**Kick-off: four-door indoor delivery robot**

Hotels, hospitals and offices want small goods taken from a desk to a room without sending staff. Our buyer runs fleets of such robots at its customers' sites. Its technicians work there with hand tools and no lift. We need a self-driving robot with four separately locked compartments and a touchscreen.

**Load**
- Each compartment takes two boxes of 130 x 100 x 350 mm and 5 kg, so 20 kg in all.
- Boxes are handled between 250 and 1,100 mm above the floor.
- An open door bears 100 N pressed down on its free edge.
- Half a litre spilt in a compartment stays there.

**Size**
- With doors shut, at most 550 mm wide, 600 mm long and 1,350 mm high.
- At most 75 kg empty.
- It turns on the spot in a 750 mm corridor.

**Travel**
- 1.2 m/s on level floors.
- Ramps of 5 degrees, on which it also stays parked without power.
- Mapped door sills of 12 mm, taken slowly on a dry floor.
- It stops from full speed within 0.5 m on a dry, level floor, and keeps off stairs.
- Touching a person or a wall stops it. That function is to meet ISO 13849 category 3.

**Power**
- 25.6 V, 18 hours a charge at a mean draw of 40 W.
- The buyer's docks have two sprung contacts, 127 and 153 mm above the floor. Its hand chargers give 29.2 V and 7 A through a GX16 plug.
- The battery is changed on site with the robot standing on its wheels.

**Making**

We build 300 a year, as a middle-priced product. We are a sheet-metal and assembly shop. At this volume there is no money for steel moulds, and assembly is by hand.

## Design

**What the brief asks of the machine**

My mass budget is 60 kg, but the piece weights add up to about 66 kg. I calculate with 66 kg empty and 86 kg loaded, a weight of 844 N.
- Ramp of 5 degrees: 844 × sin 5° = 74 N, before rolling drag.
- Energy: 18 h × 40 W = 720 Wh.
- Sill: a caster struck at 0.2 m/s sees about 750 N, an estimate still to be tested.

**Decisions**

1. **Turning in 750 mm: drive axle at mid-length.** Two driven wheels stand in the middle, with a caster near each corner. The base corners then sweep 2 × (√(165² + 190²) + 71) = 645 mm. An axle 175 mm further back would save two casters, but sweep 943 mm.

2. **Keeping the driven wheels on the floor: sprung slides.** At the foot of a 5 degree ramp the middle wheels must drop about 195 × tan 2.5° = 8.5 mm, so a rigid axle would hang in the air.
   - Each motor sits on a milled aluminium carrier that slides 12 mm up and down on two 12 mm hardened posts, in bushings 57 mm long.
   - Four springs of 3.9 N/mm, compressed 21.5 mm, give 335 N. With the weight of motors and carriers the tyres carry about 400 N. At a friction of 0.3 that grips with 120 N.
   - The tyre runs 47 mm outboard of the posts, so each pair of bushings resists 200 N × 47 mm = 9.4 N m.

3. **Torque without a gearbox: hub motors.** Only 84 mm is left between battery drawer and tyre for guide, motor and gear together. A 165 mm hub motor puts the drive inside the wheel.
   - Thrust: 2 × 5 N m / 0.0825 m = 121 N rated and 291 N peak, against 74 N on the ramp.
   - Speed: 180 rpm gives 1.56 m/s.
   - Spring-applied brakes of 8 N m hold 194 N without power.

4. **A battery that comes out on the floor.** The 25.6 V, 35 Ah pack holds 896 Wh, so 720 Wh uses 80%. It lies flat between the wheels in a folded steel drawer. With the rear shell off, two plugs and two screws free it.

5. **Feeling a touch all round: the base cover is the bumper.** Two ABS shells, screwed together, float on four rubber mounts round four corner switching edges. They stand 6 mm proud of the cabinet. Two millimetres of travel trips the edges: 4 × 3.7 N/mm × 2 mm + 2 × 10 N = 50 N. The edges give 6 mm more. A soft strip in front would allow a longer stroke but leave sides and corners bare. The price is that lidar and cameras must slow the robot to 0.08 m/s before contact. They can miss someone, so a safety-rated scanner must take over this slowing; it will cost money and perhaps a taller slot. It sees only some 270 degrees, so the navigation computer always holds backing and turning on the spot to 0.08 m/s; that limit must become safety-rated along with the scanner.

6. **Seeing out without holes in the covers: a slot under the cabinet.** Four turned spacers carry the cabinet above the base. Lidar, two cameras, four ultrasonic and four drop sensors look out of the gap, which is 26 mm high at the front. Spacers and harness tube hide about 50 of the lidar's 360 degrees.

7. **Four doors in a corridor: two tiers of two.** Four full-width compartments in one stack would hold the same boxes, but each door would sweep about 390 mm forward. Paired doors sweep 170 mm.
   - The openings are 154 mm wide, 115 mm high under the shelf and 148 mm above its rail. Lamps narrow the way to 145 mm.
   - The doors wrap the front corners, so their 4 mm pins lie close under the skin. They are moved by hand.
   - Sprung bolts lock without power. An 8 N solenoid lifts each 10 g bolt; its margin with a load leaning on the door is to be tested.

8. **A light cabinet from flat sheet.** Each tier is a spot-welded box of 1.5 mm aluminium between decks of 5, 4 and 3 mm. Four sawn aluminium uprights tie the outer decks, and the front two carry the hinges. The tier box is coated after welding.

9. **Screen and controls.** A thermoformed head holds the 10.1 inch screen at 22 degrees and the stop button on top. Key switch, reset and brake release are in its rear wall.

**How 300 a year shapes the pieces**

- Covers: ABS thermoformed in hollow tools and routed. The base shells widen 3.6 mm a side toward their seam, for draft.
- Plates, decks, boxes and skins: laser cut, then folded or rolled where needed.
- Hinge forks and leaves, waist strips: sawn from extrusions.
- Posts and spacers: turned. Waist corners: printed in nylon.
- Bought: hub motors, casters, battery, driver, computers, sensors, safety edges and their monitor, latches, lamps, screen.

**Wiring**

- One harness rises through the tube and behind the compartments to the head. No wire crosses a door hinge until the doors get their touch pads.
- Front shell and head have service loops and couplers.
- The edge monitor's two contacts drop both drive relays and the brakes by wire.
- A 30 A main fuse covers the motors' 24 A peak.

**Assembly**

1. Fit edges and mounts to the caster bridges, bridges to the bottom plate, then casters and chassis posts.
2. Screw the guide posts down while they stand in their bushings, so the carrier sets their pitch. Clip in the springs.
3. Fit the base electronics, the top plate with its sensors, the spacers and the battery drawer.
4. Add the lower deck with uprights and skirt, then tier, mid deck, tier and top deck. Each tier is sealed once it is screwed down.
5. Fit floors, and mullions with their latches.
6. Plug in the head while it is held 300 mm up, and lower it.
7. Hang the doors, fit skins and rear panel, and slide the base shells on.

**Check against the brief**

- Boxes of 130 x 100 x 350 mm: met; the tightest way is 145 x 115 x 390 mm.
- 5 kg a compartment, 20 kg in all: designed for; load test to be done.
- Handling height: met, 323 to 981 mm, within 250 to 1,100 mm.
- 100 N on an open door: about 90 N pull at a hinge; to be tested. There is no stay, so a hard knock on a fully open door can bend its skin; a stay, or a stop that spares the skin, must be added before release.
- Spill: at the bottom of a compartment half a litre stands 7 mm deep on the level and 22 mm on a ramp, behind a 30 mm sill. A full-speed stop at 194/86 = 2.3 m/s² tilts its surface by 13 degrees, which could heap it 36 mm deep, over the sill; a baffle or a higher sill must be worked out. The sealant also runs up the corners, into the holes left by the welding fixture's pins, over the screws and pillar ends in the lower deck, and round the nuts in the sill, whose screws are sealed by their thread lock; to be tested. On the shelf, a front rail flush with it would let some of a spill run out. So the rail stands 5 mm higher, sealant closes the 3.5 mm gap between them, and 112 holes of 8 mm drain the shelf to the bottom, over the lower box. The first holes lie 26 mm behind the rail, so on a ramp a spill reaches them when it stands 26 × tan 5° = 2.3 mm deep at the rail; to be tested.
- Size: met, 482 of 550 mm wide over the seam screws, 540 of 600 mm long over the hanging socket cap, 1,210 of 1,350 mm high.
- 75 kg: met by estimate at 66 kg, though over my own budget; to be weighed with the scanner, touch pads and longer base, which the 66 kg leaves out.
- Turning: met, 645 mm, and 700 mm with the front casters 35 mm further forward.
- 1.2 m/s: met, with 1.56 m/s at rated speed.
- Ramp: met on drive and brake, and on grip at a friction of 0.3. On 8 degrees it would need 117 N of the 120 N grip.
- Sill of 12 mm: the front casters need about 190 N, or a friction of 0.47, and the drive wheels about 0.6 at the edge; to be tested. A narrow sill uses the full 12 mm of travel. An unmapped sill at full speed can topple the robot if all 20 kg lies on the shelves. The front casters must move forward until it can't; whether 35 mm is enough is to be worked out and tested. The base would then sweep 2 × (√(165² + 225²) + 71) = 700 mm. All 60 mm of spare length would make it 741 mm, and leave only 4 mm a side in the corridor.
- Stopping: 1.2² / (2 × 194/86) = 0.32 m plus reaction, about 0.4 m, at a friction of 0.49; to be tested. In such a stop it can nod forward on its front casters, which unloads the tyres and lengthens the stop. Whether it still ends within 0.5 m is to be worked out with the front casters' new place.
- Stairs: drop sensors look 700 mm beyond the casters; to be tested.
- Stopping at a touch: the base cover answers at about 50 N; to be tested. A touch on the cabinet or head alone is not felt, so the target is missed there. The cabinet with its doors, and the head round its screen, need pressure-sensitive pads on the same stop circuit; their layout is to be worked out, and will cost width and a lead across each door's hinge.
- Category 3: wired for it; assessment to be done.
- 25.6 V: met. 18 hours: enough energy at 40 W; the mean draw is to be tested.
- Dock and charger: met, bars at 127 and 153 mm and a GX16 socket.
- Battery change on its wheels: met. A rear caster left swung inward blocks the drawer's ears, but with the rear shell off it can be pushed round by hand while the brakes hold. At a friction of 0.8 and 20 mm of trail that takes (844 − 400) / 4 × 0.8 × 0.02 = 1.8 N m, or 25 N on the wheel 70 mm from its stem.
- Hand tools and no lift: shown for the battery, doors and latches. How technicians change a caster or a hub motor under 66 kg has to be worked out.
- Middle price: not costed; the pieces and bought units must be priced before release.

The model that follows doesn't yet have the scanner, the touch pads, the front casters' new place, the doors' stay or gentler stop, or the baffle or higher sill against spills. All five hold up its release.

design.py (build123d, millimetres) builds the pieces and their assembly, and ends with product, the parts list, where each made piece names the folder of its shop programs. Its other words: bodies: what moves as one, the first standing still; joins: how the copies of a body hold; joints: a tree, each at 0 in the pose drawn; stops: copies that meet at the end of a range; rolls: how it runs on the floor; springs: their two ends; cables: drawn only; order: each copy with the way it comes from, and how far; show: about six seconds of the product at work; along: threaded on before the wire is fixed; carries: the load of its use; yearly: how many are made in a year; spec: the ratings, loads, sizes and flows of such a product; drives: what moves each axis; tools: tool points with their payload. Part 1 of 4:

FILE: design.py
"""Four-door indoor delivery robot: sprung differential base, locker cabinet and touchscreen head."""
from functools import cache
from itertools import pairwise
from math import acos, atan2, cos, degrees, hypot, radians, sin, sqrt, tan

from build123d import *


# ---------------------------------------------------------------- sizes
WIDTH, DEPTH, CORNER_R = 460, 510, 65
HALF_W, HALF_D = WIDTH / 2, DEPTH / 2
CORNER_X, CORNER_Y = HALF_W - CORNER_R, HALF_D - CORNER_R
SHEET, WALL = 1.5, 3  # folded aluminium; thermoformed ABS
SIDES, CASTER_NAMES = (-1, 1), ("front left", "front right", "rear left", "rear right")
PITCH = {3: 0.5, 4: 0.7, 5: 0.8, 6: 1, 8: 1.25, 10: 1.5}
CLEAR = {3: 3.4, 4: 4.5, 5: 5.5, 6: 6.6, 8: 9, 10: 11}
CLINCH_HOLE, CLINCH_STUD, STANDOFF_HOLE, STANDOFF_H = 5.4, (4, 10), 4.2, 12  # self-clinching M4 nuts and studs, and M3 standoffs
WAFER_D, WAFER_H, WAFER_L = 8, 1, 10  # M4 screws at the rear, whose low heads stay behind the bumper
INSERT_HOLE = {3: 4, 4: 5}  # heat-set inserts
WASHER_T = 0.5  # DIN 137 wave washers, M4
PANEL_HOLE = 16.2  # 16 mm panel fittings: buttons, key switch, GX16 socket
GROMMET_HOLE, ACCESS_HOLE, PILOT_HOLE = 22, 9, 3.2  # an M4 head and its bit pass an access hole; pilot holes take the pins of the welding fixture

# Base shells
SHELL_Z, SHELL_LEAD = 34, 6  # they stand proud of the cabinet all round, so that they touch first
SHELL_REACH, SHELL_R = HALF_D + SHELL_LEAD, CORNER_R + SHELL_LEAD
SHELL_PROFILE = [(0, 10), (0, 176), (22, 201), (61, 227.6)]  # (inset, height)
SHELL_BULGE, SHELL_RISE, GROOVE_DRAFT = 3.6, 2, 1.5  # the shells widen and rise toward the seam for draft
SHELL_DRAFT = atan2(SHELL_BULGE, CORNER_Y)
OPENING_W, OPENING_D, OPENING_R, RIM_NOTCH_X, RIM_NOTCH_D = 394, 456, 38, -120, 12
GROOVE_Z, GROOVE_W, GROOVE_DEPTH, GROOVE_FLANK, GROOVE_R, GROOVE_LIP_R, GROOVE_X = 114.5, 13, 2.5, 35, 2, 8, 116
GROOVE_END_FRONT, GROOVE_END_REAR = 116, 16  # from the seam
SEAM_SCREW_Y, SEAM_SCREW_Z = -10, (44, 146)
JOINT_LAP, JOINT_BOND, JOINT_T, JOINT_Z, JOINT_H = 18, 8, 5, sum(SEAM_SCREW_Z) / 2, 118
CONTACT_Z, CONTACT_PITCH, CONTACT_L, CONTACT_W, CONTACT_H, CONTACT_SCREW_X, CONTACT_TAP = 140, 26, 58, 8, 9, 20, 6
TERMINAL_X, TERMINAL_HOLE, LUG_T, LUG_REACH = 9, 11, 0.8, 6  # the lugs are clamped on the brass, not through the shell
INSULATOR_W, INSULATOR_H, INSULATOR_T = 66, 42, 4
SOCKET_X, SOCKET_Z, RECESS_W, RECESS_H, RECESS_DEPTH, RECESS_R, FITTING_T = 57, 143, 38, 35, 7, 1.5, 1

# The two shells, screwed together, are the bumper: they float on four rubber mounts round four switching edges
# A push of about 50 N from any side moves them 2 and trips an edge, which gives 6 more.
MOUNT_X, MOUNT_Y, MOUNT_D, MOUNT_H, MOUNT_STUD, MOUNT_TAP = 205, 135, 20, 30, 10, 12
SPOOL_H, SPOOL_NECK, SPOOL_FOOT, SPOOL_PLAY = 20, 12, 7, 0.4
FORK_PLATE_T, FORK_PLATE_IN, FORK_PLATE_MOUTH, FORK_PLATE_BACK, FORK_PLATE_LEAD = 10, 17, 15, 30, 4
BUMPER_GAP, BUMPER_TRIP, BUMPER_OVERTRAVEL, BUMPER_D, BUMPER_H, BUMPER_LEG = 1, 1, 6, 24, 20, 35
BUMPER_R, BUMPER_SCREWS, BUMPER_OUTLET = SHELL_R - WALL - BUMPER_GAP, [(-25, 49), (49, -25)], 29  # about the centre of a corner
SHELL_ROOM = 11  # from the shelves to the shells: their whole travel, and the depth of the grooves

# Chassis
BOTTOM_Z, BOTTOM_T, BOTTOM_W = 39, 5, 320
WINDOW_W, WINDOW_D = 226, 136
BRIDGE_T, FOOT_Y, WEB_Y, LEG_X, SHELF_NOTCH_X, SHELF_NOTCH_Y, CASTER_H = 3, 76, 99, 85, 105, 226, 118
FOOT_Z, SHELF_Z = BOTTOM_Z + BOTTOM_T, CASTER_H + BRIDGE_T
BRIDGE_SCREWS = [(x, 84) for x in (-145, -100, 100, 145)]
CASTER_X, CASTER_Y, CASTER_D, CASTER_W, CASTER_TRAIL, CASTER_STEM = 158, 175, 100, 40, 20, 18
TOP_Z, TOP_T, TOP_W, TOP_D = 191, 5, 400, 450
TOP_FACE = TOP_Z + TOP_T
POST_AF, POST_L, POST_STUD, POST_TAP, STUD_RELIEF = 22, TOP_Z - SHELF_Z, 22, 20, (7.6, 3)
SPACER_D, SPACER_NECK, SPACER_STEP, SPACER_TAP, TOMMY_D, TOMMY_Z = 42, 26, 45, 20, 6.5, 55
TUBE_Y, TUBE_D, TUBE_BORE, TUBE_SEAT, TUBE_L, TUBE_BARB, TUBE_PLAY = 150, 30, 21, 25, 48, 0.4, 0.2

# The battery lies in a drawer, which slides out between the legs of the rear bridge once the rear shell is off
BATTERY_W, BATTERY_D, BATTERY_H, BATTERY_PLAY = 160, 380, 66, 0.5
BATTERY_PLUG_X, BATTERY_PLUG_Z = (-48, 36), 95  # gauge, power
TRAY_T, TRAY_LIP, TRAY_END, TRAY_PULL, TRAY_EAR_L, TRAY_EAR_H = 2, 30, 240, (70, 16), 26, 22
BATTERY_Z = FOOT_Z + TRAY_T
TRAY_SCREWS = [(s * 96, FOOT_Z + TRAY_LIP - TRAY_EAR_H / 2) for s in SIDES]
STRAP_W, STRAP_FOOT, STRAP_STUDS = 40, 212, [(0, s * 203) for s in SIDES]
PAD_L, PAD_T, PAD_SQUEEZE, PAD_Y = 60, 3, 1, 150

# Drive wheels and suspension
WHEEL_D, WHEEL_W, TRACK, TRAVEL = 165, 46, 380, 12
AXLE_Z, MOTOR_X = WHEEL_D / 2, TRACK / 2 - 33
MOTOR_PCD, MOTOR_PILOT = 36, 20  # hub motor flange: 4 x M6 on 36
MOTOR_BOLTS = [(MOTOR_PCD / 2 * cos(radians(a)), MOTOR_PCD / 2 * sin(radians(a))) for a in (45, 135, 225, 315)]
CARRIER_T, CARRIER_L, CARRIER_H, CARRIER_Z = 28, 124, 55, 60
GUIDE_X, GUIDE_Y, GUIDE_D, GUIDE_L, GUIDE_TAP, GUIDE_FLOAT = MOTOR_X - CARRIER_T / 2, 46, 12, TOP_Z - FOOT_Z, 14, 7.5
BUSH_D, BUSH_L, BUSH_FLOOR, BUSH_RELIEF = 21, 57, 3, 14  # LM12LUU linear ball bushing
CIRCLIP_D, CIRCLIP_T, CIRCLIP_Z = 9, 1.1, TOP_Z - 4.5  # DIN 6799
RING_D, RING_T, RING_BORE = 24, 4, 11.6
SPRING_Z, SLEEVE_Z = CARRIER_Z + CARRIER_H, CARRIER_Z + BUSH_FLOOR + BUSH_L + TRAVEL
SLEEVE_D, SLEEVE_BORE, SEAT_D, SLEEVE_FLANGE_T, SLEEVE_L = 20, 12.2, 28, 4, CIRCLIP_Z - SLEEVE_Z
# 3.9 N/mm and 83 N a spring: the tyres carry 400 N, which grips on 8 degrees at a friction of 0.3, and the casters of the empty robot 250 N.
SPRING_OD, SPRING_WIRE, SPRING_COILS, SPRING_FREE, SPRING_L = 27, 2.5, 7, 89, CIRCLIP_Z - SLEEVE_FLANGE_T - SPRING_Z

# Electrics of the base: centre, case, mounting holes and sockets; those of driver, computer and converter face the room over the battery
DRIVER_AT, DRIVER_SIZE, DRIVER_EARS = (-70, 172), (126, 97, 31), [(x * 69, y * 33) for x in SIDES for y in SIDES]
COMPUTER_AT, COMPUTER_SIZE, COMPUTER_EARS = (-68, -170), (126, 100, 42), [(x * 69, y * 20) for x in SIDES for y in SIDES]
CONVERTER_AT, CONVERTER_SIZE, CONVERTER_EARS = (94, -150), (72, 74, 32), [(-42, 0), (42, 0)]
MONITOR_AT, MONITOR_SIZE, MONITOR_EARS = (26, -157), (30, 64, 24), [(0, -38), (0, 38)]
EAR_T, BOARD_T, PLUG, PLUG_ROWS = 2, 1.6, (10, 8, 4), (14, 30)
DRIVER_PLUGS = {name: (x, PLUG_ROWS[0]) for name, x in (("left motor", -36), ("CAN", 4), ("right motor", 22), ("supply", 40), ("logic", 55))}
COMPUTER_PLUGS = {name: (x, z) for z, row in zip(PLUG_ROWS, (("rear left", "rear camera", "rear right", "CAN", "battery", "supply"), ("front left", "front camera", "front right", "lidar", "power board", "Ethernet")))
                  for name, x in zip(row, (-50, -28, -13, 2, 20, 44))}
CONVERTER_PLUGS = {"out": (-24, PLUG_ROWS[0]), "in": (-6, PLUG_ROWS[0])}
MONITOR_PLUGS = {name: (0, 12 * k) for k, name in enumerate(("front right", "front left", "rear right", "rear left", "board"), -2)}
COUPLER_AT, COUPLER_SIZE, COUPLER_EARS, COUPLER_PLUGS = (105, -212), (30, 16, 14), [(-20, 0), (20, 0)], {"shell": (-8, -1), "board": (8, -1)}
POWER_AT, POWER_SIZE = (75, 167), (136, 106)  # wholly under the top plate
POWER_HOLES = [(x * 63, y * 48) for x in SIDES for y in SIDES]
POWER_PLUGS = {"battery": (-46, -46), "computer": (-22, -47), "converter": (-9, -47), "driver logic": (4, -47), "dock": (22, -47), "socket": (40, -47), "drives": (-50, 46),
               "left brake": (-28, 47), "right brake": (-18, 47), "monitor": (-2, 47), "controls": (19, 47), "data": (50, 47),
               **{f"{name} drop": (63, y) for name, y in zip(CASTER_NAMES, (-26, -14, 10, -2))}}
LIDAR_Y, LIDAR_HOLES, LIDAR_FOOT, LIDAR_BASE_H = -125, [(x * 22, y * 22) for x in SIDES for y in SIDES], 7, 23
SENSOR_Y, SENSOR_Z, SENSOR_H, SENSOR_BAR_W, SENSOR_FOOT = 202, 18, 12, 172, 24
CAMERA_SIZE, CAMERA_SCREW_X, SONAR_SIZE, SONAR_X, SONAR_SCREW_X, SENSOR_NOTCH = (72, 14, 16), 30, (40, SENSOR_H, 16), 62, 13, 13
SENSOR_BAR_SCREWS = [(-55, 186), (55, 186)]
# Four drop sensors look out of the slot, over the shells' rim: each sees the floor 700 beyond its caster and 50 outside its track
DROP_X, DROP_Y, DROP_DIP, DROP_TOE, DROP_RISE, DROP_SIZE, DROP_SCREW_X, DROP_EYE = 112, 201, 18, 10, 22, (32, SENSOR_H, 10), 12, (4, 2, 4)
GROMMET_X, GROMMET_Y, MOTOR_LEAD_X, MOTOR_LEAD_Z, MOTOR_LEAD_D, LEAD_CLIP_Y = 100, 92, 106, 160, 7, 10
TOP_GROMMETS = [(x * GROMMET_X, y * GROMMET_Y) for x in SIDES for y in SIDES]  # beside the battery and short of the shelves, where a drip meets nothing

# Cabinet
DECK_Z, TIER_H, LOWER_T, MID_T, UPPER_T = 293, 364, 5, 4, 3
TIERS = (DECK_Z, DECK_Z + TIER_H + MID_T)
WAIST_Z, ROOF_Z = TIERS[1] - MID_T / 2, TIERS[1] + TIER_H
ROOF_FACE, HEAD_Z, SKIRT_TOP, SEAM = ROOF_Z + UPPER_T, 1035, 275, 0.5
SKIRT_WALL, PILLAR_L, SKIRT_PROFILE = 3.4, 50, [(50, 0), (22, 0), (0.4, 23), (-0.4, 59)]  # (inset, height)
SKIRT_PILLARS = [(x * 110, y * 150) for x in SIDES for y in SIDES]
SPACER_L, SKIRT_Z = DECK_Z - LOWER_T - TOP_FACE, DECK_Z - LOWER_T - PILLAR_L - SKIRT_WALL
BAND_T, FRAME_Y = 2, -185.5
BAY_Y, BAY_D, BAY_W = FRAME_Y + SHEET, 390, 181
BAY_MID, WALL_FLANGE, DECK_FLANGE = BAY_Y + BAY_D / 2, 27, 21
MOUTH_X, MOUTH_Z = (26, 180), (30, 320)
SHELF_H, SHELF_LIP, FLOOR_T, FLOOR_HOLE, FLOOR_PITCH, FLOOR_GRID = 167, 22, 1, 8, 22, (4, 16)
SHELF_GAP, SHELF_GRID, SHELF_SEAL_H, RAIL_RISE = 2 * SHEET + 0.5, (7, 16), 5, 5  # a spill on a shelf stays behind the rail, and drains through the shelf's holes
BAY_X, FLOOR_W, FLOOR_GAP, FINGER_NOTCH = (BAY_W + SHEET / 2) / 2, 87, 1, (26, 16)  # a floor is two halves, which lift out through the mouth
BEAD_W, BEAD_H, PARTITION_FLANGE = 2, 3, 18
SHELF_PILOT_Y, SHELF_PILOT_DROP, RAIL_PILOT_X, WALL_PILOT_Z, PARTITION_PILOTS = 150, 13, 58, (22, TIER_H - 22), [(11, 60), (11, TIER_H - 60)]
WALL_PLUG_Y, WALL_PLUG_Z, WALL_PLUG_D = 160, 260, 5
FLANGE_X, FLANGE_SCREW_Y, FOOT_SCREW_Y, LEAD_SLOT = 193.5, 140, 110, (8, 42, 3)
DECK_SCREWS = [(x * FLANGE_X, BAY_MID + y * FLANGE_SCREW_Y) for x in SIDES for y in SIDES]
FOOT_SCREWS = [(x * FLANGE_X, BAY_MID + y * FOOT_SCREW_Y) for x in SIDES for y in SIDES]
FRONT_BAR, FRONT_BAR_HOLE, REAR_BAR, UPRIGHT_L, UPRIGHT_TAP = (20, 16), 4.8, (32, 16), ROOF_Z - DECK_Z, 15
FRONT_BAR_X, FRONT_BAR_Y = 198, BAY_Y + SHEET + FRONT_BAR[1] / 2
REAR_BAR_X, REAR_BAR_Y, REAR_SCREW_X = 140, HALF_D - SHEET - REAR_BAR[1] / 2, 8
UPRIGHTS = [(s * x, y) for x, y in ((FRONT_BAR_X, FRONT_BAR_Y), (REAR_BAR_X, REAR_BAR_Y)) for s in SIDES]
DECK_HALF, MID_HALF, HARNESS_Y, SADDLE_Z = 210, 226, 228, (90, 274)
PEG_X, PEG_D, PEG_HOLE, PEG_Z = 219.5, 4, 4.5, (110, 254)
REAR_SCREW_Z = (30, TIER_H - 30)
STRIP_H, STRIP_T, STRIP_PROUD, STRIP_LEG, STRIP_Y, STRIP_END = 28, 2.5, 1, 19, -161, 177
STRIP_SCREW_X, STRIP_SCREW_Y = 217, 120
STRIP_MID, CAP_MID = (STRIP_Y + STRIP_END) / 2, (STRIP_Y + BAY_Y) / 2
CORNER_SCREWS = [(CORNER_X + 52 * cos(radians(a)), CORNER_Y + 52 * sin(radians(a))) for a in (20, 70)]
SKIN_Z = ((SKIRT_TOP + SEAM, WAIST_Z - STRIP_H / 2 - SEAM), (WAIST_Z + STRIP_H / 2 + SEAM, HEAD_Z - SEAM))
SKIN_FLANGE, SKIN_RETURN = 12, 18
MULLION_W, MULLION_D, MULLION_H = 50, 50, TIER_H - 1
TAB_L, TAB_H, TAB_SCREW_X = 20.5, 22, 36
TAB_SCREWS = [(x * TAB_SCREW_X, z * (MULLION_H - TAB_H) / 2) for x in SIDES for z in SIDES]
LAMP_L, LAMP_H, LAMP_T, LAMP_Z, LAMP_HOLE = 248, 22, 10, (132, 295), 12
GUARD_L, GUARD_H, GUARD_T = 184, 108, 3
VENT_GRID, VENT_SLOT, VENT_Z = (5, 4), (30, 4), (360, 940)

# Doors, about the centre of the front right corner
DOOR_H, DOOR_T, DOOR_GAP, DOOR_RIM, DOOR_RANGE, DOOR_OPEN = 361, 2, 1.5, 16.5, 110, 102
DOOR_EDGE, DOOR_IN = DOOR_GAP - CORNER_X, CORNER_R - DOOR_T
PIVOT = (58, -5)  # close under the skin's edge, so that the wrapped door can swing
RIB_T, STILE_W, STILE_D, PANEL_T, PANEL_EYE = 6, 8, 12, 1, (18, 24, 4)
RIB_SLOT, RIB_SLOT_X, RIB_SLOT_PITCH = (28, 3), -80, 46
STILE_X, STILE_Y = DOOR_EDGE + DOOR_T + STILE_W / 2, DOOR_RIM - CORNER_R - STILE_D / 2
HINGE_Z, FORK_H, FORK_SLOT, FORK_SLOT_X, FORK_EAR, FORK_SCREW_Z, LEAF_H, LEAF_ANGLE = 125, 32, 22.4, 52.5, 4, 8, 20, -36
PIN_D, PIN_GROOVE, CLIP_T, HINGE_BUSH_D, HINGE_BUSH_FLANGE = 4, 3.2, 0.6, 5.5, 0.9
LEAF_T, STUD_ANGLE, STUD_HOLE, STUD_L, FLANGE_NUT_H = 4.5, -26, 6, 10, 4.5
STRIKER_T, STRIKER_H, STRIKER_SCREW_Z, NECK_H, NECK_L, BARB_H, BARB_Y, BARB_L = 2, 28, 9, 6, 9, 14, -218, 10
LATCH_T, LATCH_D, LATCH_H, LATCH_Y, LATCH_SCREW_Y, LATCH_SCREW_Z, LATCH_STROKE = 14, 45, 60, -232, -200, 22, 6
LATCH_X, LATCH_MOUTH, LATCH_LEAD_Y, BUFFER_X, BUFFER_Z = MULLION_W / 2 - SHEET - LATCH_T / 2, (8.5, 18), -205, 7.5, 130
BOLT_D, LATCH_PLAY, LATCH_SET = 6.5, 0.4, 1.3
RELEASE_D, RELEASE_WALL, RELEASE_HOLE, RELEASE_L = 8, 1, 8.2, BAY_D + 2 * SHEET
BOLT_Y = BARB_Y - LATCH_Y - BOLT_D / 2 - LATCH_PLAY
RELEASES = [(s * LATCH_X, TIER_H / 2) for s in SIDES]  # with the rear panel off, a tube leads a rod past the load to each latch's release

# Head
HEAD_H, HEAD_FRONT, HEAD_SLOPE, HEAD_BLEND, HEAD_EDGE = 157, 69, 22, 120, 7
HEAD_DRAFT = 1.1
TRAY_Y, TRAY_SIZE, TRAY_R, TRAY_DEPTH, TRAY_DRAFT, TRAY_EDGE = 148, (388, 146), 36, 18, 15, 5
STOP_Y, SCREEN_Y, SCREEN_W, SCREEN_H, SCREEN_R = 27, -150, 217, 136, 1.2  # 10.1 inch panel, 16:10
SCREEN = Plane((0, SCREEN_Y, HEAD_FRONT + (SCREEN_Y + HALF_D) * tan(radians(HEAD_SLOPE))), (1, 0, 0), (0, -sin(radians(HEAD_SLOPE)), cos(radians(HEAD_SLOPE))))
SCREEN_GAP, SCREEN_CASE, GASKET_T, VESA = 0.6, (236, 156, 20), 2, 75  # VESA 75
SPEAKER_X, SPEAKER_Y, SPEAKER_D, SPEAKER_SCREW_X, GRILLE_R, GRILLE_PITCH, GRILLE_HOLE, MESH_T = 166, -35, 56, 20, 37, 9, 2.5, 0.3
GRILLE = [(s * SPEAKER_X + u, SPEAKER_Y + v) for s in SIDES for j in range(-4, 5) for i in range(-6, 7)
          if hypot(u := GRILLE_PITCH * (i + j / 2), v := GRILLE_PITCH * j * sqrt(3) / 2) < GRILLE_R]
BOSS_D, BOSS_L, BOSSES = 16, SCREEN_CASE[2] + GASKET_T, [(x * 130, y) for x in SIDES for y in (-68, 60)]
BLOCK_W, BLOCK_L, HEAD_BLOCK_L, HEAD_BLOCK_SCREW, HEAD_BLOCK_X = 24, 30, 34, 25, 100
CONTROL_X, CONTROL_Z, CONTROL_REACH = (-140, -100, -60), 80, 22  # key switch, reset and brake release in the rear wall
CONTROLS = [Plane((x, HALF_D - CONTROL_Z * tan(radians(HEAD_DRAFT)), CONTROL_Z), (1, 0, 0), (0, cos(radians(HEAD_DRAFT)), sin(radians(HEAD_DRAFT)))) for x in CONTROL_X]
HEAD_BLOCK_FACE = HALF_D - WALL - (ROOF_FACE + BLOCK_W / 2 - HEAD_Z) * tan(radians(HEAD_DRAFT))
HEAD_SCREWS = [(x * HEAD_BLOCK_X, y * (HEAD_BLOCK_FACE - HEAD_BLOCK_SCREW)) for x in SIDES for y in SIDES]
ROUTER_AT, ROUTER_SIZE, ROUTER_EARS = (110, -70), (84, 74, 25), [(-48, 0), (48, 0)]
ROUTER_PLUGS = {"supply": (-14, 15), "base": (0, 15), "screen": (14, -15)}
HEAD_COUPLER_AT, HEAD_COUPLER_PLUGS = (-125, 185), {"head": (-8, -1), "board": (8, -1)}
FAN_AT, FAN_HOLES = (58, HARNESS_Y), [(-16, -16), (16, 16)]
CABINET_AT, CABINET_SIZE = (0, 105), (130, 100)
CABINET_HOLES = [(x * 60, y * 45) for x in SIDES for y in SIDES]
CABINET_PLUGS = {**{f"latch {k + 1}": (x, -43) for k, x in enumerate((-12, 12, -36, 36))},
                 **{f"lamp {4 * t + 2 * i + k + 1}": (s * 59, 27 - 18 * (2 * t + k)) for t in range(2) for i, s in enumerate(SIDES) for k in range(2)},
                 "supply": (0, 43), "screen": (-40, 43), "router": (24, 43), "fan": (42, 43)}

UP, DOWN, FRONT, BACK, RIGHT, LEFT = (0, 0, 1), (0, 0, -1), (0, -1, 0), (0, 1, 0), (1, 0, 0), (-1, 0, 0)
ON_FLOOR = (Align.CENTER, Align.CENTER, Align.MIN)
HANGING = (Align.CENTER, Align.CENTER, Align.MAX)


# ---------------------------------------------------------------- sketches
def level(z):
    return Plane.XY.offset(z)


def across(y):
    """The upright plane at y, with sketch axes x and z; it faces the front."""
    return Plane.XZ.offset(-y)


def polar(r, angle):
    return r * cos(radians(angle)), r * sin(radians(angle))


def about(centre, points):
    return [(centre[0] + x, centre[1] + y) for x, y in points]


def turned(points):
    return [(-x, -y) for x, y in points]


def discs(points, d, plane=Plane.XY):
    with BuildSketch(plane) as sketch:
        with Locations(*points):
            Circle(d / 2)
    return sketch.sketch


def pads(points, w, h, r=0, plane=Plane.XY):
    with BuildSketch(plane) as sketch:
        with Locations(*points):
            RectangleRounded(w, h, r) if r else Rectangle(w, h)
    return sketch.sketch


def outline(corners, plane=Plane.XY):
    """A closed outline through corners (x, y), or (x, y, radius) where it is rounded."""
    runs = []
    for before, corner, after in zip(corners[-1:] + corners[:-1], corners, corners[1:] + corners[:1]):
        p, r = Vector(*corner[:2]), corner[2] if len(corner) > 2 else 0
        a, b = (Vector(*before[:2]) - p).normalized(), (Vector(*after[:2]) - p).normalized()
        half = acos(max(-1, min(1, a.dot(b)))) / 2
        runs.append((p + a * (r / tan(half)), p + (a + b).normalized() * (r / sin(half) - r), p + b * (r / tan(half))) if r else (p,))
    edges = []
    for run, following in zip(runs, runs[1:] + runs[:1]):
        if len(run) == 3:
            edges.append(Edge.make_three_point_arc(*run))
        if (run[-1] - following[0]).length > 1e-6:
            edges.append(Edge.make_line(run[-1], following[0]))
    face = Face(Wire(edges))
    return plane * (face if face.normal_at().Z > 0 else -face)


def mirrored(half):
    """The corners of a whole outline from those of its right half."""
    return half + [(-x, *rest) for x, *rest in reversed(half)]


def shifted(points, distance):
    """The polyline moved to its left by distance."""
    normals = [Vector(a[1] - b[1], b[0] - a[0]).normalized() for a, b in pairwise(points)]
    mitres = [normals[0], *((m + n) / (1 + m.dot(n)) for m, n in pairwise(normals)), normals[-1]]
    return [(p[0] + m.X * distance, p[1] + m.Y * distance) for p, m in zip(points, mitres)]


def folded(points, t, plane=Plane.XY, radii=None):
    """The section of a sheet that lies to the left of points; inside radii are t unless given."""
    other, near, far = shifted(points, t), [], []
    for k, r in enumerate(radii or [t] * (len(points) - 2), 1):
        (ax, ay), (bx, by), (cx, cy) = points[k - 1:k + 2]
        leftward = (bx - ax) * (cy - by) > (by - ay) * (cx - bx)
        near.append((*points[k], r + t * leftward))
        far.append((*other[k], r + t * (not leftward)))
    return outline([points[0], *near, points[-1], other[-1], *reversed(far), other[0]], plane)


def flange(heel, out, up, height, t=SHEET):
    """The section of a flange whose outer heel is at heel."""
    return folded([(-2 * t, 0), (0, 0), (0, height)], t, Plane(heel, out, Vector(out).cross(Vector(up))))


def tap_holes(points, d, depth, plane):
    """Blind threads that go down from plane, drilled three pitches deeper."""
    with BuildPart() as holes:
        extrude(discs(points, d, plane), -depth)
        extrude(discs(points, d - PITCH[d], plane), -depth - 3 * PITCH[d])
    return holes.part


def plan(inset, z=0):
    return pads([(0, 0)], WIDTH - 2 * inset, DEPTH - 2 * inset, CORNER_R - inset, level(z))


def tub(profile, wall, radius, corner, draft, run, rise=0):
    """The solid inside a wall of (inset, height) corners that runs along the front, round both corners, and back along the sides."""
    points = shifted([(corner - inset, z) for inset, z in profile], wall)
    (_, z0), (_, z1) = points[0], points[-1]
    section = [(0, z0), points[0], *((*p, radius - wall) for p in points[1:-1]), points[-1], (0, z1)]
    centre, along = Vector(CORNER_X, -CORNER_Y, 0), Vector(sin(draft), cos(draft), 0)
    end = centre + along * run
    with BuildPart() as part:
        extrude(outline([(0, centre.Y), (centre.X, centre.Y), (end.X, end.Y), (0, end.Y)], level(z0)), z1 - z0)
        extrude(outline(section, Plane(centre, FRONT, LEFT)), CORNER_X, dir=LEFT)
        revolve(outline(section, Plane(centre, FRONT, LEFT)), Axis(centre, UP), 90 - degrees(draft))
        extrude(outline(section, Plane(centre, (along.Y, -along.X, 0), -along)), run * hypot(1, rise), dir=along + Vector(0, 0, rise))
        mirror(about=Plane.YZ)
    return part.part


def lathe(profile):
    """Half of a section through the z axis, from corners (radius, z)."""
    return outline(profile, Plane.XZ)


# ---------------------------------------------------------------- base shells
def shell_side(inset, y):
    """Half the width, at y, of a shell that reaches forward from the seam."""
    return CORNER_X + (SHELL_R - inset) / cos(SHELL_DRAFT) + (y + CORNER_Y) * tan(SHELL_DRAFT)


def groove(end, wall):
    """The groove round the right corner, which stops end short of the seam."""
    draft, lip = radians(GROOVE_DRAFT), GROOVE_W / 2
    floor, foot = SHELL_R - GROOVE_DEPTH, lip - (GROOVE_DEPTH - 0.2) / tan(radians(GROOVE_FLANK))
    middle, foot, lip, mouth = shifted([(floor, 0), (floor, foot), (SHELL_R - 0.2, lip), (SHELL_R + 0.3, lip + 4)], wall)
    side = [(*foot, GROOVE_R + wall), (*lip, GROOVE_LIP_R - wall), mouth]
    upper, whole = [middle, *side, (mouth[0], 0)], side + [(r, -z, *rest) for r, z, *rest in reversed(side)]
    centre, along = Vector(CORNER_X, -CORNER_Y, GROOVE_Z), Vector(sin(draft), cos(draft), 0)
    run, out = CORNER_Y - end, Vector(cos(draft), -sin(draft), 0)
    start = centre - Vector(CORNER_X - GROOVE_X, 0, 0)
    with BuildPart() as part:
        revolve(outline(upper, Plane(start, FRONT, LEFT)), Axis(start, BACK), -180)
        extrude(outline(whole, Plane(centre, FRONT, LEFT)), CORNER_X - GROOVE_X, dir=LEFT)
        revolve(outline(whole, Plane(centre, FRONT, LEFT)), Axis(centre, UP), 90 - degrees(draft))
        extrude(outline(whole, Plane(centre, out, -along)), run, dir=along)
        revolve(outline(upper, Plane(centre + along * run, out, -along)), Axis(centre + along * run, out), -180)
    return part.part


@cache
def shell_form(front, wall):
    """The solid inside a base shell's outer face (wall 0) or inner face; it runs on past the trim."""
    with BuildPart() as part:
        add(tub(SHELL_PROFILE, wall, 9, SHELL_R, SHELL_DRAFT, CORNER_Y + 30, SHELL_RISE / CORNER_Y))
        cut = groove(GROOVE_END_FRONT if front else GROOVE_END_REAR, wall)
        add([cut, cut.mirror(Plane.YZ)], mode=Mode.SUBTRACT)
        if front:
            grown = wall * tan(radians(42))
            extrude(pads([(SOCKET_X, SOCKET_Z)], RECESS_W + 2 * grown, RECESS_H + 2 * grown, 5 + grown, across(wall - SHELL_REACH)), -RECESS_DEPTH, taper=6, mode=Mode.SUBTRACT)
            for depth, radius in ((0, WALL + 2.5 - wall), (RECESS_DEPTH, RECESS_R + wall)):
                rim = [e for e in part.edges() if hypot(e.center().X - SOCKET_X, e.center().Z - SOCKET_Z) < RECESS_W]
                fillet([e for e in rim if abs(e.center().Y + SHELL_REACH - wall - depth) < 0.01], radius)
    return part.part


def seam_screw_plane(side, z):
    return Plane((side * shell_side(0, SEAM_SCREW_Y), SEAM_SCREW_Y, z), z_dir=(side * cos(SHELL_DRAFT), -sin(SHELL_DRAFT), 0))


CONTACT_SCREWS = [(x * CONTACT_SCREW_X, CONTACT_Z + z * CONTACT_PITCH / 2) for z in SIDES for x in SIDES]
TERMINALS = [(TERMINAL_X, CONTACT_Z + z * CONTACT_PITCH / 2) for z in SIDES]
CONTACT_TAPS = [(x, 0) for x in (-CONTACT_SCREW_X, TERMINAL_X, CONTACT_SCREW_X)]


def base_shell(front):
    with BuildPart() as part:
        add(shell_form(front, 0))
        add(shell_form(front, WALL), mode=Mode.SUBTRACT)
        split(bisect_by=across(-0.2), keep=Keep.TOP)
        split(bisect_by=level(SHELL_Z), keep=Keep.TOP)
        extrude(pads([(0, 0)], OPENING_W, OPENING_D, OPENING_R, level(TOP_Z)), 60, mode=Mode.SUBTRACT)
        if front:
            extrude(discs([(RIM_NOTCH_X, -OPENING_D / 2)], RIM_NOTCH_D, level(TOP_Z)), 60, mode=Mode.SUBTRACT)
            extrude(discs(CONTACT_SCREWS, CLEAR[3], across(-SHELL_REACH)), -WALL - 1, mode=Mode.SUBTRACT)
            extrude(discs(TERMINALS, TERMINAL_HOLE, across(-SHELL_REACH)), -WALL - 1, mode=Mode.SUBTRACT)
            for plane in (seam_screw_plane(s, z) for s in SIDES for z in SEAM_SCREW_Z):
                extrude(discs([(0, 0)], CLEAR[3], plane), WALL + 1, both=True, mode=Mode.SUBTRACT)
            extrude(discs([(SOCKET_X, SOCKET_Z)], PANEL_HOLE, across(-SHELL_REACH)), -15, mode=Mode.SUBTRACT)
    return part.part


def make_front_shell():
    return base_shell(True)


def make_rear_shell():
    return base_shell(False)


JOINT_FALL = tan(SHELL_DRAFT)
JOINT_SECTION = [(-JOINT_T, -JOINT_LAP), (-JOINT_FALL * JOINT_LAP, -JOINT_LAP), (0, 0), (-JOINT_FALL * JOINT_BOND, JOINT_BOND), (-JOINT_T, JOINT_BOND)]
JOINT_INSERT_Z = [z - JOINT_Z for z in SEAM_SCREW_Z]


def make_joint_strip():
    """Bonded inside the rear shell's edge; the front shell is screwed to it."""
    with BuildPart() as part:
        extrude(outline(JOINT_SECTION), JOINT_H / 2, both=True)
        extrude(discs([(SEAM_SCREW_Y, z) for z in JOINT_INSERT_Z], INSERT_HOLE[3], Plane.YZ), -JOINT_T, mode=Mode.SUBTRACT)
    return part.part


def make_shell_block():
    """About its spool. Bonded to the shell by its slanted edge; the slot opens toward the seam, so that each shell slides on and the other locks it."""
    slot, lead = (SPOOL_NECK + SPOOL_PLAY) / 2, FORK_PLATE_LEAD
    wall = [(shell_side(WALL, -MOUNT_Y - y) - MOUNT_X, y) for y in (-FORK_PLATE_MOUTH, FORK_PLATE_BACK)]
    with BuildPart() as part:
        extrude(outline([*wall, (-FORK_PLATE_IN, FORK_PLATE_BACK, 15), (-FORK_PLATE_IN, -FORK_PLATE_MOUTH, 2), (-slot - lead, -FORK_PLATE_MOUTH), (-slot, 2 * lead - FORK_PLATE_MOUTH),
                         (-slot, slot, slot), (slot, slot, slot), (slot, 2 * lead - FORK_PLATE_MOUTH), (slot + lead, -FORK_PLATE_MOUTH)]), FORK_PLATE_T / 2, both=True)
    return part.part


SPOOL_PROFILE = [(MOUNT_D / 2, 0), (MOUNT_D / 2, SPOOL_H)]
SPOOL_GROOVE = (SPOOL_NECK, SPOOL_FOOT, SPOOL_FOOT + FORK_PLATE_T + SPOOL_PLAY)  # diameter, from, to


def make_shell_spool():
    """Screwed onto a rubber mount; a shell's block slides into its groove."""
    d, low, high = SPOOL_GROOVE
    with BuildPart() as part:
        revolve(lathe([(CLEAR[6] / 2, 0), *SPOOL_PROFILE, (CLEAR[6] / 2, SPOOL_H)]), Axis.Z)
        add(ring(MOUNT_D, d, high - low, low), mode=Mode.SUBTRACT)
    return part.part


def make_insulator():
    with BuildPart() as part:
        extrude(pads([(0, 0)], INSULATOR_W, INSULATOR_H, 4), INSULATOR_T)
        extrude(pads([(0, s * CONTACT_PITCH / 2) for s in SIDES], CONTACT_L + 0.6, CONTACT_W + 0.6, 0.4), INSULATOR_T, mode=Mode.SUBTRACT)
    return part.part


def make_dock_contact():
    with BuildPart() as part:
        Box(CONTACT_L, CONTACT_W, CONTACT_H, align=ON_FLOOR)
        add(tap_holes(CONTACT_TAPS, 3, CONTACT_TAP, Plane(Plane.XY.origin, RIGHT, DOWN)), mode=Mode.SUBTRACT)
    return part.part


def make_fitting_plate():
    with BuildPart() as part:
        extrude(pads([(0, 0)], RECESS_W - 5, RECESS_H - 5, 4), FITTING_T)
        Hole(PANEL_HOLE / 2)
    return part.part


# ---------------------------------------------------------------- chassis
GUIDES = [(x * GUIDE_X, y * GUIDE_Y) for x in SIDES for y in SIDES]
CASTERS = [(x * CASTER_X, y * CASTER_Y) for y in SIDES for x in SIDES]
MOUNTS = [(x * MOUNT_X, y * MOUNT_Y) for y in SIDES for x in SIDES]
BUMPER_HOLES = [(s * x, y) for s in SIDES for x, y in about((CORNER_X, CORNER_Y), BUMPER_SCREWS)]
FRONT_EARS = about(COMPUTER_AT, COMPUTER_EARS) + about(CONVERTER_AT, CONVERTER_EARS) + about(MONITOR_AT, MONITOR_EARS) + about(COUPLER_AT, COUPLER_EARS)
REAR_EARS = about(DRIVER_AT, DRIVER_EARS)


def make_bottom_plate():
    with BuildPart() as part:
        extrude(pads([(0, 0)], BOTTOM_W, 2 * WEB_Y, 6), BOTTOM_T)
        extrude(pads([(0, 0)], WINDOW_W, WINDOW_D, 6), BOTTOM_T, mode=Mode.SUBTRACT)
        extrude(discs(GUIDES, CLEAR[6]), BOTTOM_T, mode=Mode.SUBTRACT)
        extrude(discs(BRIDGE_SCREWS + turned(BRIDGE_SCREWS), 5), BOTTOM_T, mode=Mode.SUBTRACT)
    return part.part


def make_caster_bridge():
    """A shelf on two legs. Stands at the rear as built; turned about, it serves at the front, so it has the holes for both. The notch passes the battery's leads, or the charging fittings."""
    root, r = WEB_Y + BRIDGE_T, SHELL_R - WALL - SHELL_ROOM
    shelf = [(CORNER_X + r, root, 4), (CORNER_X + r, CORNER_Y + r, r), (SHELF_NOTCH_X, CORNER_Y + r, 6), (SHELF_NOTCH_X, SHELF_NOTCH_Y, 6)]
    leg = [(FOOT_Y, FOOT_Z), (WEB_Y, FOOT_Z), (WEB_Y, CASTER_H), (root + 1, CASTER_H)]
    with BuildPart() as part:
        extrude(outline(mirrored(shelf), level(CASTER_H)), BRIDGE_T)
        for x in (-BOTTOM_W / 2, LEG_X):
            extrude(folded(leg, BRIDGE_T, Plane.YZ.offset(x)), BOTTOM_W / 2 - LEG_X)
        extrude(discs(BRIDGE_SCREWS, CLEAR[5], level(FOOT_Z)), BRIDGE_T, mode=Mode.SUBTRACT)
        extrude(discs(TRAY_SCREWS, 5, across(WEB_Y)), BRIDGE_T, mode=Mode.SUBTRACT)
        for holes, d in ((CASTERS[2:], CLEAR[10] - 0.5), (MOUNTS[2:], 6), (BUMPER_HOLES, CLEAR[5]), (REAR_EARS + turned(FRONT_EARS), 3), (about(POWER_AT, POWER_HOLES), STANDOFF_HOLE)):
            extrude(discs(holes, d, level(CASTER_H)), BRIDGE_T, mode=Mode.SUBTRACT)
    return part.part


def make_chassis_post():
    """Hexagon bar: the nut of a caster's stem below, and the stud for a spacer above; both get thread lock."""
    with BuildPart() as part:
        with BuildSketch():
            RegularPolygon(POST_AF / 2, 6, major_radius=False)
        extrude(amount=POST_L)
        relief, end = STUD_RELIEF[0] / 2, POST_L + POST_STUD
        revolve(lathe([(0, POST_L), (relief, POST_L), (relief, POST_L + STUD_RELIEF[1]), (5, POST_L + STUD_RELIEF[1]), (5, end - 1), (4, end), (0, end)]), Axis.Z)
        add(tap_holes([(0, 0)], 10, POST_TAP, Plane(Plane.XY.origin, RIGHT, DOWN)), mode=Mode.SUBTRACT)
    return part.part


SPACER_PROFILE = [(SPACER_D / 2, 0), (SPACER_D / 2, SPACER_STEP), (SPACER_NECK / 2, SPACER_STEP + 4), (SPACER_NECK / 2, SPACER_L)]


def make_spacer():
    with BuildPart() as part:
        revolve(lathe([(0, 0), *SPACER_PROFILE, (0, SPACER_L)]), Axis.Z)
        add(tap_holes([(0, 0)], 10, SPACER_TAP, Plane(Plane.XY.origin, RIGHT, DOWN)), mode=Mode.SUBTRACT)
        add(tap_holes([(0, 0)], 8, SPACER_TAP, level(SPACER_L)), mode=Mode.SUBTRACT)
        extrude(discs([(0, TOMMY_Z)], TOMMY_D, Plane.XZ), SPACER_D, both=True, mode=Mode.SUBTRACT)
    return part.part


def make_top_plate():
    with BuildPart() as part:
        extrude(pads([(0, 0)], TOP_W, TOP_D, 38), TOP_T)
        extrude(discs(CASTERS, CLEAR[10] - 0.5), TOP_T, mode=Mode.SUBTRACT)
        extrude(discs(GUIDES, GUIDE_FLOAT), TOP_T, mode=Mode.SUBTRACT)
        extrude(discs([(0, TUBE_Y)], TUBE_SEAT), TOP_T, mode=Mode.SUBTRACT)
        extrude(discs(TOP_GROMMETS, GROMMET_HOLE), TOP_T, mode=Mode.SUBTRACT)
        extrude(discs(SENSOR_BAR_SCREWS + turned(SENSOR_BAR_SCREWS), 4), TOP_T, mode=Mode.SUBTRACT)
        extrude(discs(about((0, LIDAR_Y), LIDAR_HOLES), CLEAR[3]), TOP_T, mode=Mode.SUBTRACT)
    return part.part


TUBE_PROFILE = [(TUBE_SEAT / 2 - TUBE_BARB, -TOP_T - 4), (TUBE_SEAT / 2 + TUBE_BARB, -TOP_T - 1.5), (TUBE_SEAT / 2 + TUBE_BARB, 0), (TUBE_D / 2, 0), (TUBE_D / 2, TUBE_L)]
TUBE_GROOVE = (TUBE_SEAT - 2 * TUBE_PLAY, -TOP_T - TUBE_PLAY, 0)  # diameter, from, to


def make_harness_tube():
    """Its barb snaps through the top plate."""
    d, low, high = TUBE_GROOVE
    with BuildPart() as part:
        revolve(lathe([(TUBE_BORE / 2, TUBE_PROFILE[0][1]), *TUBE_PROFILE, (TUBE_BORE / 2, TUBE_L)]), Axis.Z)
        add(ring(TUBE_D, d, high - low, low), mode=Mode.SUBTRACT)
    return part.part


def make_battery_tray():
    """Its lips guide it between the bridges' legs, and its ears are screwed to the rear pair."""
    inner = BATTERY_W / 2 + BATTERY_PLAY
    half, ear = inner - TRAY_T, WEB_Y - TRAY_T
    with BuildPart() as part:
        extrude(outline(mirrored([(half, -STRAP_FOOT, 15), (half, TRAY_END, 15)])), TRAY_T)
        for s in SIDES:
            extrude(flange((s * (inner + TRAY_T), (ear - BATTERY_D / 2) / 2, 0), (s, 0, 0), UP, TRAY_LIP, TRAY_T), (ear + BATTERY_D / 2) / 2, both=True)
            extrude(flange((s * inner, WEB_Y + TRAY_T, TRAY_LIP - TRAY_EAR_H / 2), BACK, (s, 0, 0), TRAY_EAR_L, TRAY_T), TRAY_EAR_H / 2, both=True)
        extrude(discs(about((0, -FOOT_Z), TRAY_SCREWS), CLEAR[6], across(WEB_Y)), -TRAY_T, mode=Mode.SUBTRACT)
        extrude(discs(STRAP_STUDS, CLINCH_STUD[0]), TRAY_T, mode=Mode.SUBTRACT)
        extrude(pads([(0, TRAY_END - TRAY_PULL[1])], *TRAY_PULL, 6), TRAY_T, mode=Mode.SUBTRACT)
    return part.part


def make_battery_strap():
    """Runs the length of the pack, which its legs locate."""
    leg, top = BATTERY_D / 2 + BATTERY_PLAY, BATTERY_H + PAD_T - PAD_SQUEEZE
    with BuildPart() as part:
        extrude(folded([(-STRAP_FOOT, 0), (-leg, 0), (-leg, top), (leg, top), (leg, 0), (STRAP_FOOT, 0)], SHEET, Plane.YZ), STRAP_W / 2, both=True)
        extrude(discs(STRAP_STUDS, CLEAR[5]), SHEET, mode=Mode.SUBTRACT)
    return part.part


def make_battery_pad():
    with BuildPart() as part:
        extrude(pads([(0, 0)], STRAP_W - 6, PAD_L, 3), PAD_T)
    return part.part


SENSOR_SCREWS = [x + s * pitch for x, pitch in ((-SONAR_X, SONAR_SCREW_X), (0, CAMERA_SCREW_X), (SONAR_X, SONAR_SCREW_X)) for s in SIDES]
DROP_SCREWS = [(s * DROP_SCREW_X, 0) for s in SIDES]


def drop_heel(side):
    """Where a drop sensor's tab leaves the bracket: x runs outward, y up."""
    out = Vector(*polar(1, 90 - side * DROP_TOE))
    return Plane((side * DROP_X, DROP_Y, 0), out, out.cross(Vector(UP)))


def drop_seat(side):
    """The face of that tab, about the sensor: y runs up the tab, z along the beam."""
    heel = drop_heel(side)
    return Plane(heel.from_local_coords(polar(DROP_RISE, 90 - DROP_DIP)), -heel.z_dir, heel.x_dir * cos(radians(DROP_DIP)) - Vector(UP) * sin(radians(DROP_DIP)))


def make_sensor_bracket():
    """An upright flange for camera and ultrasonic sensors, between two leaning tabs for the drop sensors."""
    back, tab = SENSOR_Y - SENSOR_FOOT, [(-2 * SHEET, 0), (0, 0), polar(DROP_RISE + 5, 90 - DROP_DIP)]
    inner, outer = (drop_heel(1).from_local_coords((-2 * SHEET, 0, s * DROP_SIZE[0] / 2)) for s in SIDES)
    with BuildPart() as part:
        extrude(outline(mirrored([(outer.X, back, 3), (outer.X, outer.Y), (inner.X, inner.Y), (SENSOR_BAR_W / 2, SENSOR_Y - 2 * SHEET)])), SHEET)
        extrude(flange((0, SENSOR_Y, 0), BACK, UP, SENSOR_Z + SENSOR_H / 2), SENSOR_BAR_W / 2, both=True)
        extrude(discs(SENSOR_BAR_SCREWS, CLEAR[4]), SHEET, mode=Mode.SUBTRACT)
        extrude(discs([(x, SENSOR_Z) for x in SENSOR_SCREWS], CLEAR[3], across(SENSOR_Y)), SHEET, mode=Mode.SUBTRACT)
        extrude(pads([(x, SENSOR_Z + SENSOR_H / 2) for x in (-SONAR_X, 0, SONAR_X)], SENSOR_NOTCH, 2 * SENSOR_H - 2, 2, across(SENSOR_Y)), SHEET, mode=Mode.SUBTRACT)
        for s in SIDES:
            extrude(folded(tab, SHEET, drop_heel(s)), DROP_SIZE[0] / 2, both=True)
            extrude(discs(DROP_SCREWS, CLEAR[3], drop_seat(s)), -SHEET, mode=Mode.SUBTRACT)
            extrude(pads([(0, SENSOR_H / 2)], SENSOR_NOTCH, 2 * SENSOR_H - 2, 2, drop_seat(s)), -SHEET, mode=Mode.SUBTRACT)
    return part.part


# ---------------------------------------------------------------- suspension
def make_wheel_carrier():
    """The motor's flange lies on its +x face, and its plugs pass through the register. The springs stand on its top, round the ends of the bushings."""
    face, seats = Plane.YZ.offset(CARRIER_T / 2).shift_origin((CARRIER_T / 2, 0, AXLE_Z - CARRIER_Z)), [(0, s * GUIDE_Y) for s in SIDES]
    with BuildPart() as part:
        Box(CARRIER_T, CARRIER_L, CARRIER_H, align=ON_FLOOR)
        extrude(discs(seats, BUSH_RELIEF), CARRIER_H, mode=Mode.SUBTRACT)
        extrude(discs(seats, BUSH_D, level(BUSH_FLOOR)), CARRIER_H, mode=Mode.SUBTRACT)
        extrude(discs(MOTOR_BOLTS, CLEAR[6], face), -CARRIER_T, mode=Mode.SUBTRACT)
        extrude(discs([(0, 0)], MOTOR_PILOT, face), -CARRIER_T, mode=Mode.SUBTRACT)
        chamfer([e for e in part.edges().filter_by(GeomType.CIRCLE) if e.radius == BUSH_D / 2 and e.arc_center.Z > CARRIER_H - 1 or e.radius == MOTOR_PILOT / 2 and e.arc_center.X > 0], 0.5)
    return part.part

GUIDE_PROFILE = [(GUIDE_D / 2 - 0.8, 0), (GUIDE_D / 2, 0.8), (GUIDE_D / 2, GUIDE_L - 0.8), (GUIDE_D / 2 - 0.8, GUIDE_L)]
GUIDE_GROOVE = (CIRCLIP_D, CIRCLIP_Z - FOOT_Z, CIRCLIP_T + 0.1)  # diameter, from, width


def make_guide_post():
    """Shafting, hardened and ground to h6 as sold; the clip in its groove keeps the spring."""
    d, low, width = GUIDE_GROOVE
    with BuildPart() as part:
        revolve(lathe([(0, 0), *GUIDE_PROFILE, (0, GUIDE_L)]), Axis.Z)
        add(ring(GUIDE_D, d, width, low), mode=Mode.SUBTRACT)
        for end in (Plane(Plane.XY.origin, RIGHT, DOWN), level(GUIDE_L)):
            add(tap_holes([(0, 0)], 6, GUIDE_TAP, end), mode=Mode.SUBTRACT)
    return part.part


SLEEVE_PROFILE = [(SLEEVE_D / 2 - 0.6, 0), (SLEEVE_D / 2, 1.5), (SLEEVE_D / 2, SLEEVE_L - SLEEVE_FLANGE_T), (SEAT_D / 2, SLEEVE_L - SLEEVE_FLANGE_T), (SEAT_D / 2, SLEEVE_L)]


def make_stop_sleeve():
    """The spring holds it against the post's clip; it guides the spring, and ends the upward travel."""
    with BuildPart() as part:
        revolve(lathe([(SLEEVE_BORE / 2, 0), *SLEEVE_PROFILE, (SLEEVE_BORE / 2, SLEEVE_L)]), Axis.Z)
    return part.part


def ring(outer, bore, height, z=0):
    with BuildPart() as part:
        revolve(lathe([(bore / 2, z), (outer / 2, z), (outer / 2, z + height), (bore / 2, z + height)]), Axis.Z)
    return part.part


def make_stop_ring():
    return ring(RING_D, RING_BORE, RING_T)


def make_spring():
    return ring(SPRING_OD, SPRING_OD - 2 * SPRING_WIRE, SPRING_L)


# ---------------------------------------------------------------- cabinet
@cache
def skirt_form(wall):
    """The solid inside the skirt's outer face (wall 0) or inner face; it runs on above the trim."""
    with BuildPart() as part:
        add(tub(SKIRT_PROFILE, wall, 8, CORNER_R, 0, CORNER_Y))
        mirror(about=Plane.XZ)
    return part.part


SKIRT_HOLES = [(p, SPACER_D + 2) for p in CASTERS] + [((0, TUBE_Y), TUBE_D + 2)]


def make_skirt():
    with BuildPart() as part:
        add(skirt_form(0))
        add(skirt_form(SKIRT_WALL), mode=Mode.SUBTRACT)
        split(bisect_by=level(SKIRT_TOP - SKIRT_Z), keep=Keep.BOTTOM)
        for point, d in SKIRT_HOLES:
            extrude(discs([point], d), SKIRT_WALL + 2, mode=Mode.SUBTRACT)
        extrude(discs(SKIRT_PILLARS, CLEAR[5]), SKIRT_WALL, mode=Mode.SUBTRACT)
    return part.part


def deck(front_inset, half_width, rear_corner):
    """A deck's outline: the ledge in front of the face frame, and the narrower part behind it."""
    x, y = HALF_W - front_inset, HALF_D - front_inset
    return outline(mirrored([(x, -y, CORNER_R - front_inset), (x, BAY_Y), (half_width, BAY_Y), *rear_corner]))


DECK_REAR = [(DECK_HALF, HALF_D - 2, 54)]
LEAD_SLOTS = [*(Pos(s * FLANGE_X, BAY_MID) for s in SIDES), Pos(0, LATCH_LEAD_Y) * Rot(0, 0, 90)]  # lamps, latches


def make_lower_deck():
    with BuildPart() as part:
        extrude(deck(BAND_T, DECK_HALF, DECK_REAR), LOWER_T)
        extrude(discs(CASTERS, CLEAR[8]), LOWER_T, mode=Mode.SUBTRACT)
        extrude(discs(UPRIGHTS, CLEAR[6]), LOWER_T, mode=Mode.SUBTRACT)
        extrude(discs(FOOT_SCREWS + SKIRT_PILLARS, 4), LOWER_T, mode=Mode.SUBTRACT)
        extrude(discs([(0, HARNESS_Y)], GROMMET_HOLE), LOWER_T, mode=Mode.SUBTRACT)
        extrude(pads([(s * 65, HARNESS_Y) for s in SIDES], 60, 20, 8), LOWER_T, mode=Mode.SUBTRACT)
    return part.part


STRIP_SCREWS = [(STRIP_SCREW_X, STRIP_MID + s * STRIP_SCREW_Y) for s in SIDES] + [(STRIP_SCREW_X, CAP_MID)]


def make_mid_deck():
    notch, back = REAR_BAR[0] / 2 + 0.5, HALF_D - HALF_W + MID_HALF
    rear = [(MID_HALF, back, MID_HALF - CORNER_X), (REAR_BAR_X + notch, back), (REAR_BAR_X + notch, REAR_BAR_Y - REAR_BAR[1] / 2 - 0.5), (100, REAR_BAR_Y - REAR_BAR[1] / 2 - 0.5), (100, BAY_Y + BAY_D + 4, 6)]
    with BuildPart() as part:
        extrude(deck(0, MID_HALF, rear), MID_T)
        extrude(pads(UPRIGHTS[:2], FRONT_BAR[0] + 1, FRONT_BAR[1] + 1), MID_T, mode=Mode.SUBTRACT)
        extrude(discs(DECK_SCREWS, CLEAR[4]), MID_T, mode=Mode.SUBTRACT)
        extrude(discs([(s * x, y) for s in SIDES for x, y in STRIP_SCREWS + CORNER_SCREWS] + FOOT_SCREWS, 4), MID_T, mode=Mode.SUBTRACT)
        extrude(pads(LEAD_SLOTS, *LEAD_SLOT), MID_T, mode=Mode.SUBTRACT)
    return part.part


def make_top_deck():
    with BuildPart() as part:
        extrude(deck(BAND_T, DECK_HALF, DECK_REAR), UPPER_T)
        extrude(discs(UPRIGHTS, CLEAR[6]), UPPER_T, mode=Mode.SUBTRACT)
        extrude(discs(DECK_SCREWS, CLEAR[4]), UPPER_T, mode=Mode.SUBTRACT)
        extrude(discs(HEAD_SCREWS, CLEAR[5]), UPPER_T, mode=Mode.SUBTRACT)
        extrude(discs(about(ROUTER_AT, ROUTER_EARS) + about(HEAD_COUPLER_AT, COUPLER_EARS) + about(FAN_AT, FAN_HOLES), 3), UPPER_T, mode=Mode.SUBTRACT)
        extrude(discs(about(CABINET_AT, CABINET_HOLES), STANDOFF_HOLE), UPPER_T, mode=Mode.SUBTRACT)
        extrude(discs([FAN_AT], 35), UPPER_T, mode=Mode.SUBTRACT)
        extrude(discs([(0, HARNESS_Y)], GROMMET_HOLE), UPPER_T, mode=Mode.SUBTRACT)
        extrude(pads([(-FAN_AT[0], HARNESS_Y)], 50, 24, 8), UPPER_T, mode=Mode.SUBTRACT)
        extrude(pads(LEAD_SLOTS, *LEAD_SLOT), UPPER_T, mode=Mode.SUBTRACT)
    return part.part


def band(height):
    with BuildPart() as part:
        extrude(folded([(-HALF_W, BAY_Y), (-HALF_W, -HALF_D), (HALF_W, -HALF_D), (HALF_W, BAY_Y)], BAND_T, radii=[CORNER_R - BAND_T] * 2), height)
    return part.part


def make_sill_band():
    return band(DECK_Z - SKIRT_TOP - SEAM)


def make_lintel_band():
    return band(HEAD_Z - SEAM - ROOF_Z)


FORK_SCREW_HEIGHTS = [TIER_H / 2 + h * HINGE_Z + s * FORK_SCREW_Z for h in SIDES for s in SIDES]
FRONT_BAR_HOLES = [z - DECK_Z + h for z in TIERS for h in FORK_SCREW_HEIGHTS]
REAR_BAR_HOLES = [(s * REAR_SCREW_X, z - DECK_Z + h) for z in TIERS for h in REAR_SCREW_Z for s in SIDES]


def upright(size, holes, d):
    with BuildPart() as part:
        Box(*size, UPRIGHT_L, align=ON_FLOOR)
        extrude(discs(holes, d, Plane.XZ), size[1], both=True, mode=Mode.SUBTRACT)
        for end in (Plane(Plane.XY.origin, RIGHT, DOWN), level(UPRIGHT_L)):
            add(tap_holes([(0, 0)], 6, UPRIGHT_TAP, end), mode=Mode.SUBTRACT)
    return part.part


def make_front_upright():
    return upright(FRONT_BAR, [(0, z) for z in FRONT_BAR_HOLES], FRONT_BAR_HOLE)


def make_rear_upright():
    return upright(REAR_BAR, REAR_BAR_HOLES, 4)


SHELF_PILOTS = [(s * SHELF_PILOT_Y, SHELF_H - SHELF_PILOT_DROP) for s in SIDES]


def make_face_frame():
    """A rail crosses each mouth in front of the shelf, and stands higher to keep a spill in."""
    pilots = [(s * FRONT_BAR_X, z) for s in SIDES for z in WALL_PILOT_Z] + [(s * RAIL_PILOT_X, SHELF_H - SHELF_PILOT_DROP) for s in SIDES] + PARTITION_PILOTS
    with BuildPart() as part:
        extrude(pads([(0, TIER_H / 2)], WIDTH - 1, TIER_H - 1, 0, Plane.XZ), -SHEET)
        for low, high in ((MOUTH_Z[0], SHELF_H - SHELF_LIP), (SHELF_H + RAIL_RISE, MOUTH_Z[1])):
            extrude(pads([(s * sum(MOUTH_X) / 2, (low + high) / 2) for s in SIDES], MOUTH_X[1] - MOUTH_X[0], high - low, 4, Plane.XZ), -SHEET, mode=Mode.SUBTRACT)
        extrude(discs(pilots, PILOT_HOLE, Plane.XZ), -SHEET, mode=Mode.SUBTRACT)
        extrude(discs([(s * FRONT_BAR_X, z) for s in SIDES for z in FORK_SCREW_HEIGHTS], CLEAR[5], Plane.XZ), -SHEET, mode=Mode.SUBTRACT)
        extrude(discs([(s * PEG_X, z) for s in SIDES for z in PEG_Z], PEG_HOLE, Plane.XZ), -SHEET, mode=Mode.SUBTRACT)
        extrude(discs(about((0, TIER_H / 2), TAB_SCREWS), CLINCH_HOLE, Plane.XZ), -SHEET, mode=Mode.SUBTRACT)
        extrude(discs(RELEASES, RELEASE_HOLE, Plane.XZ), -SHEET, mode=Mode.SUBTRACT)
    return part.part
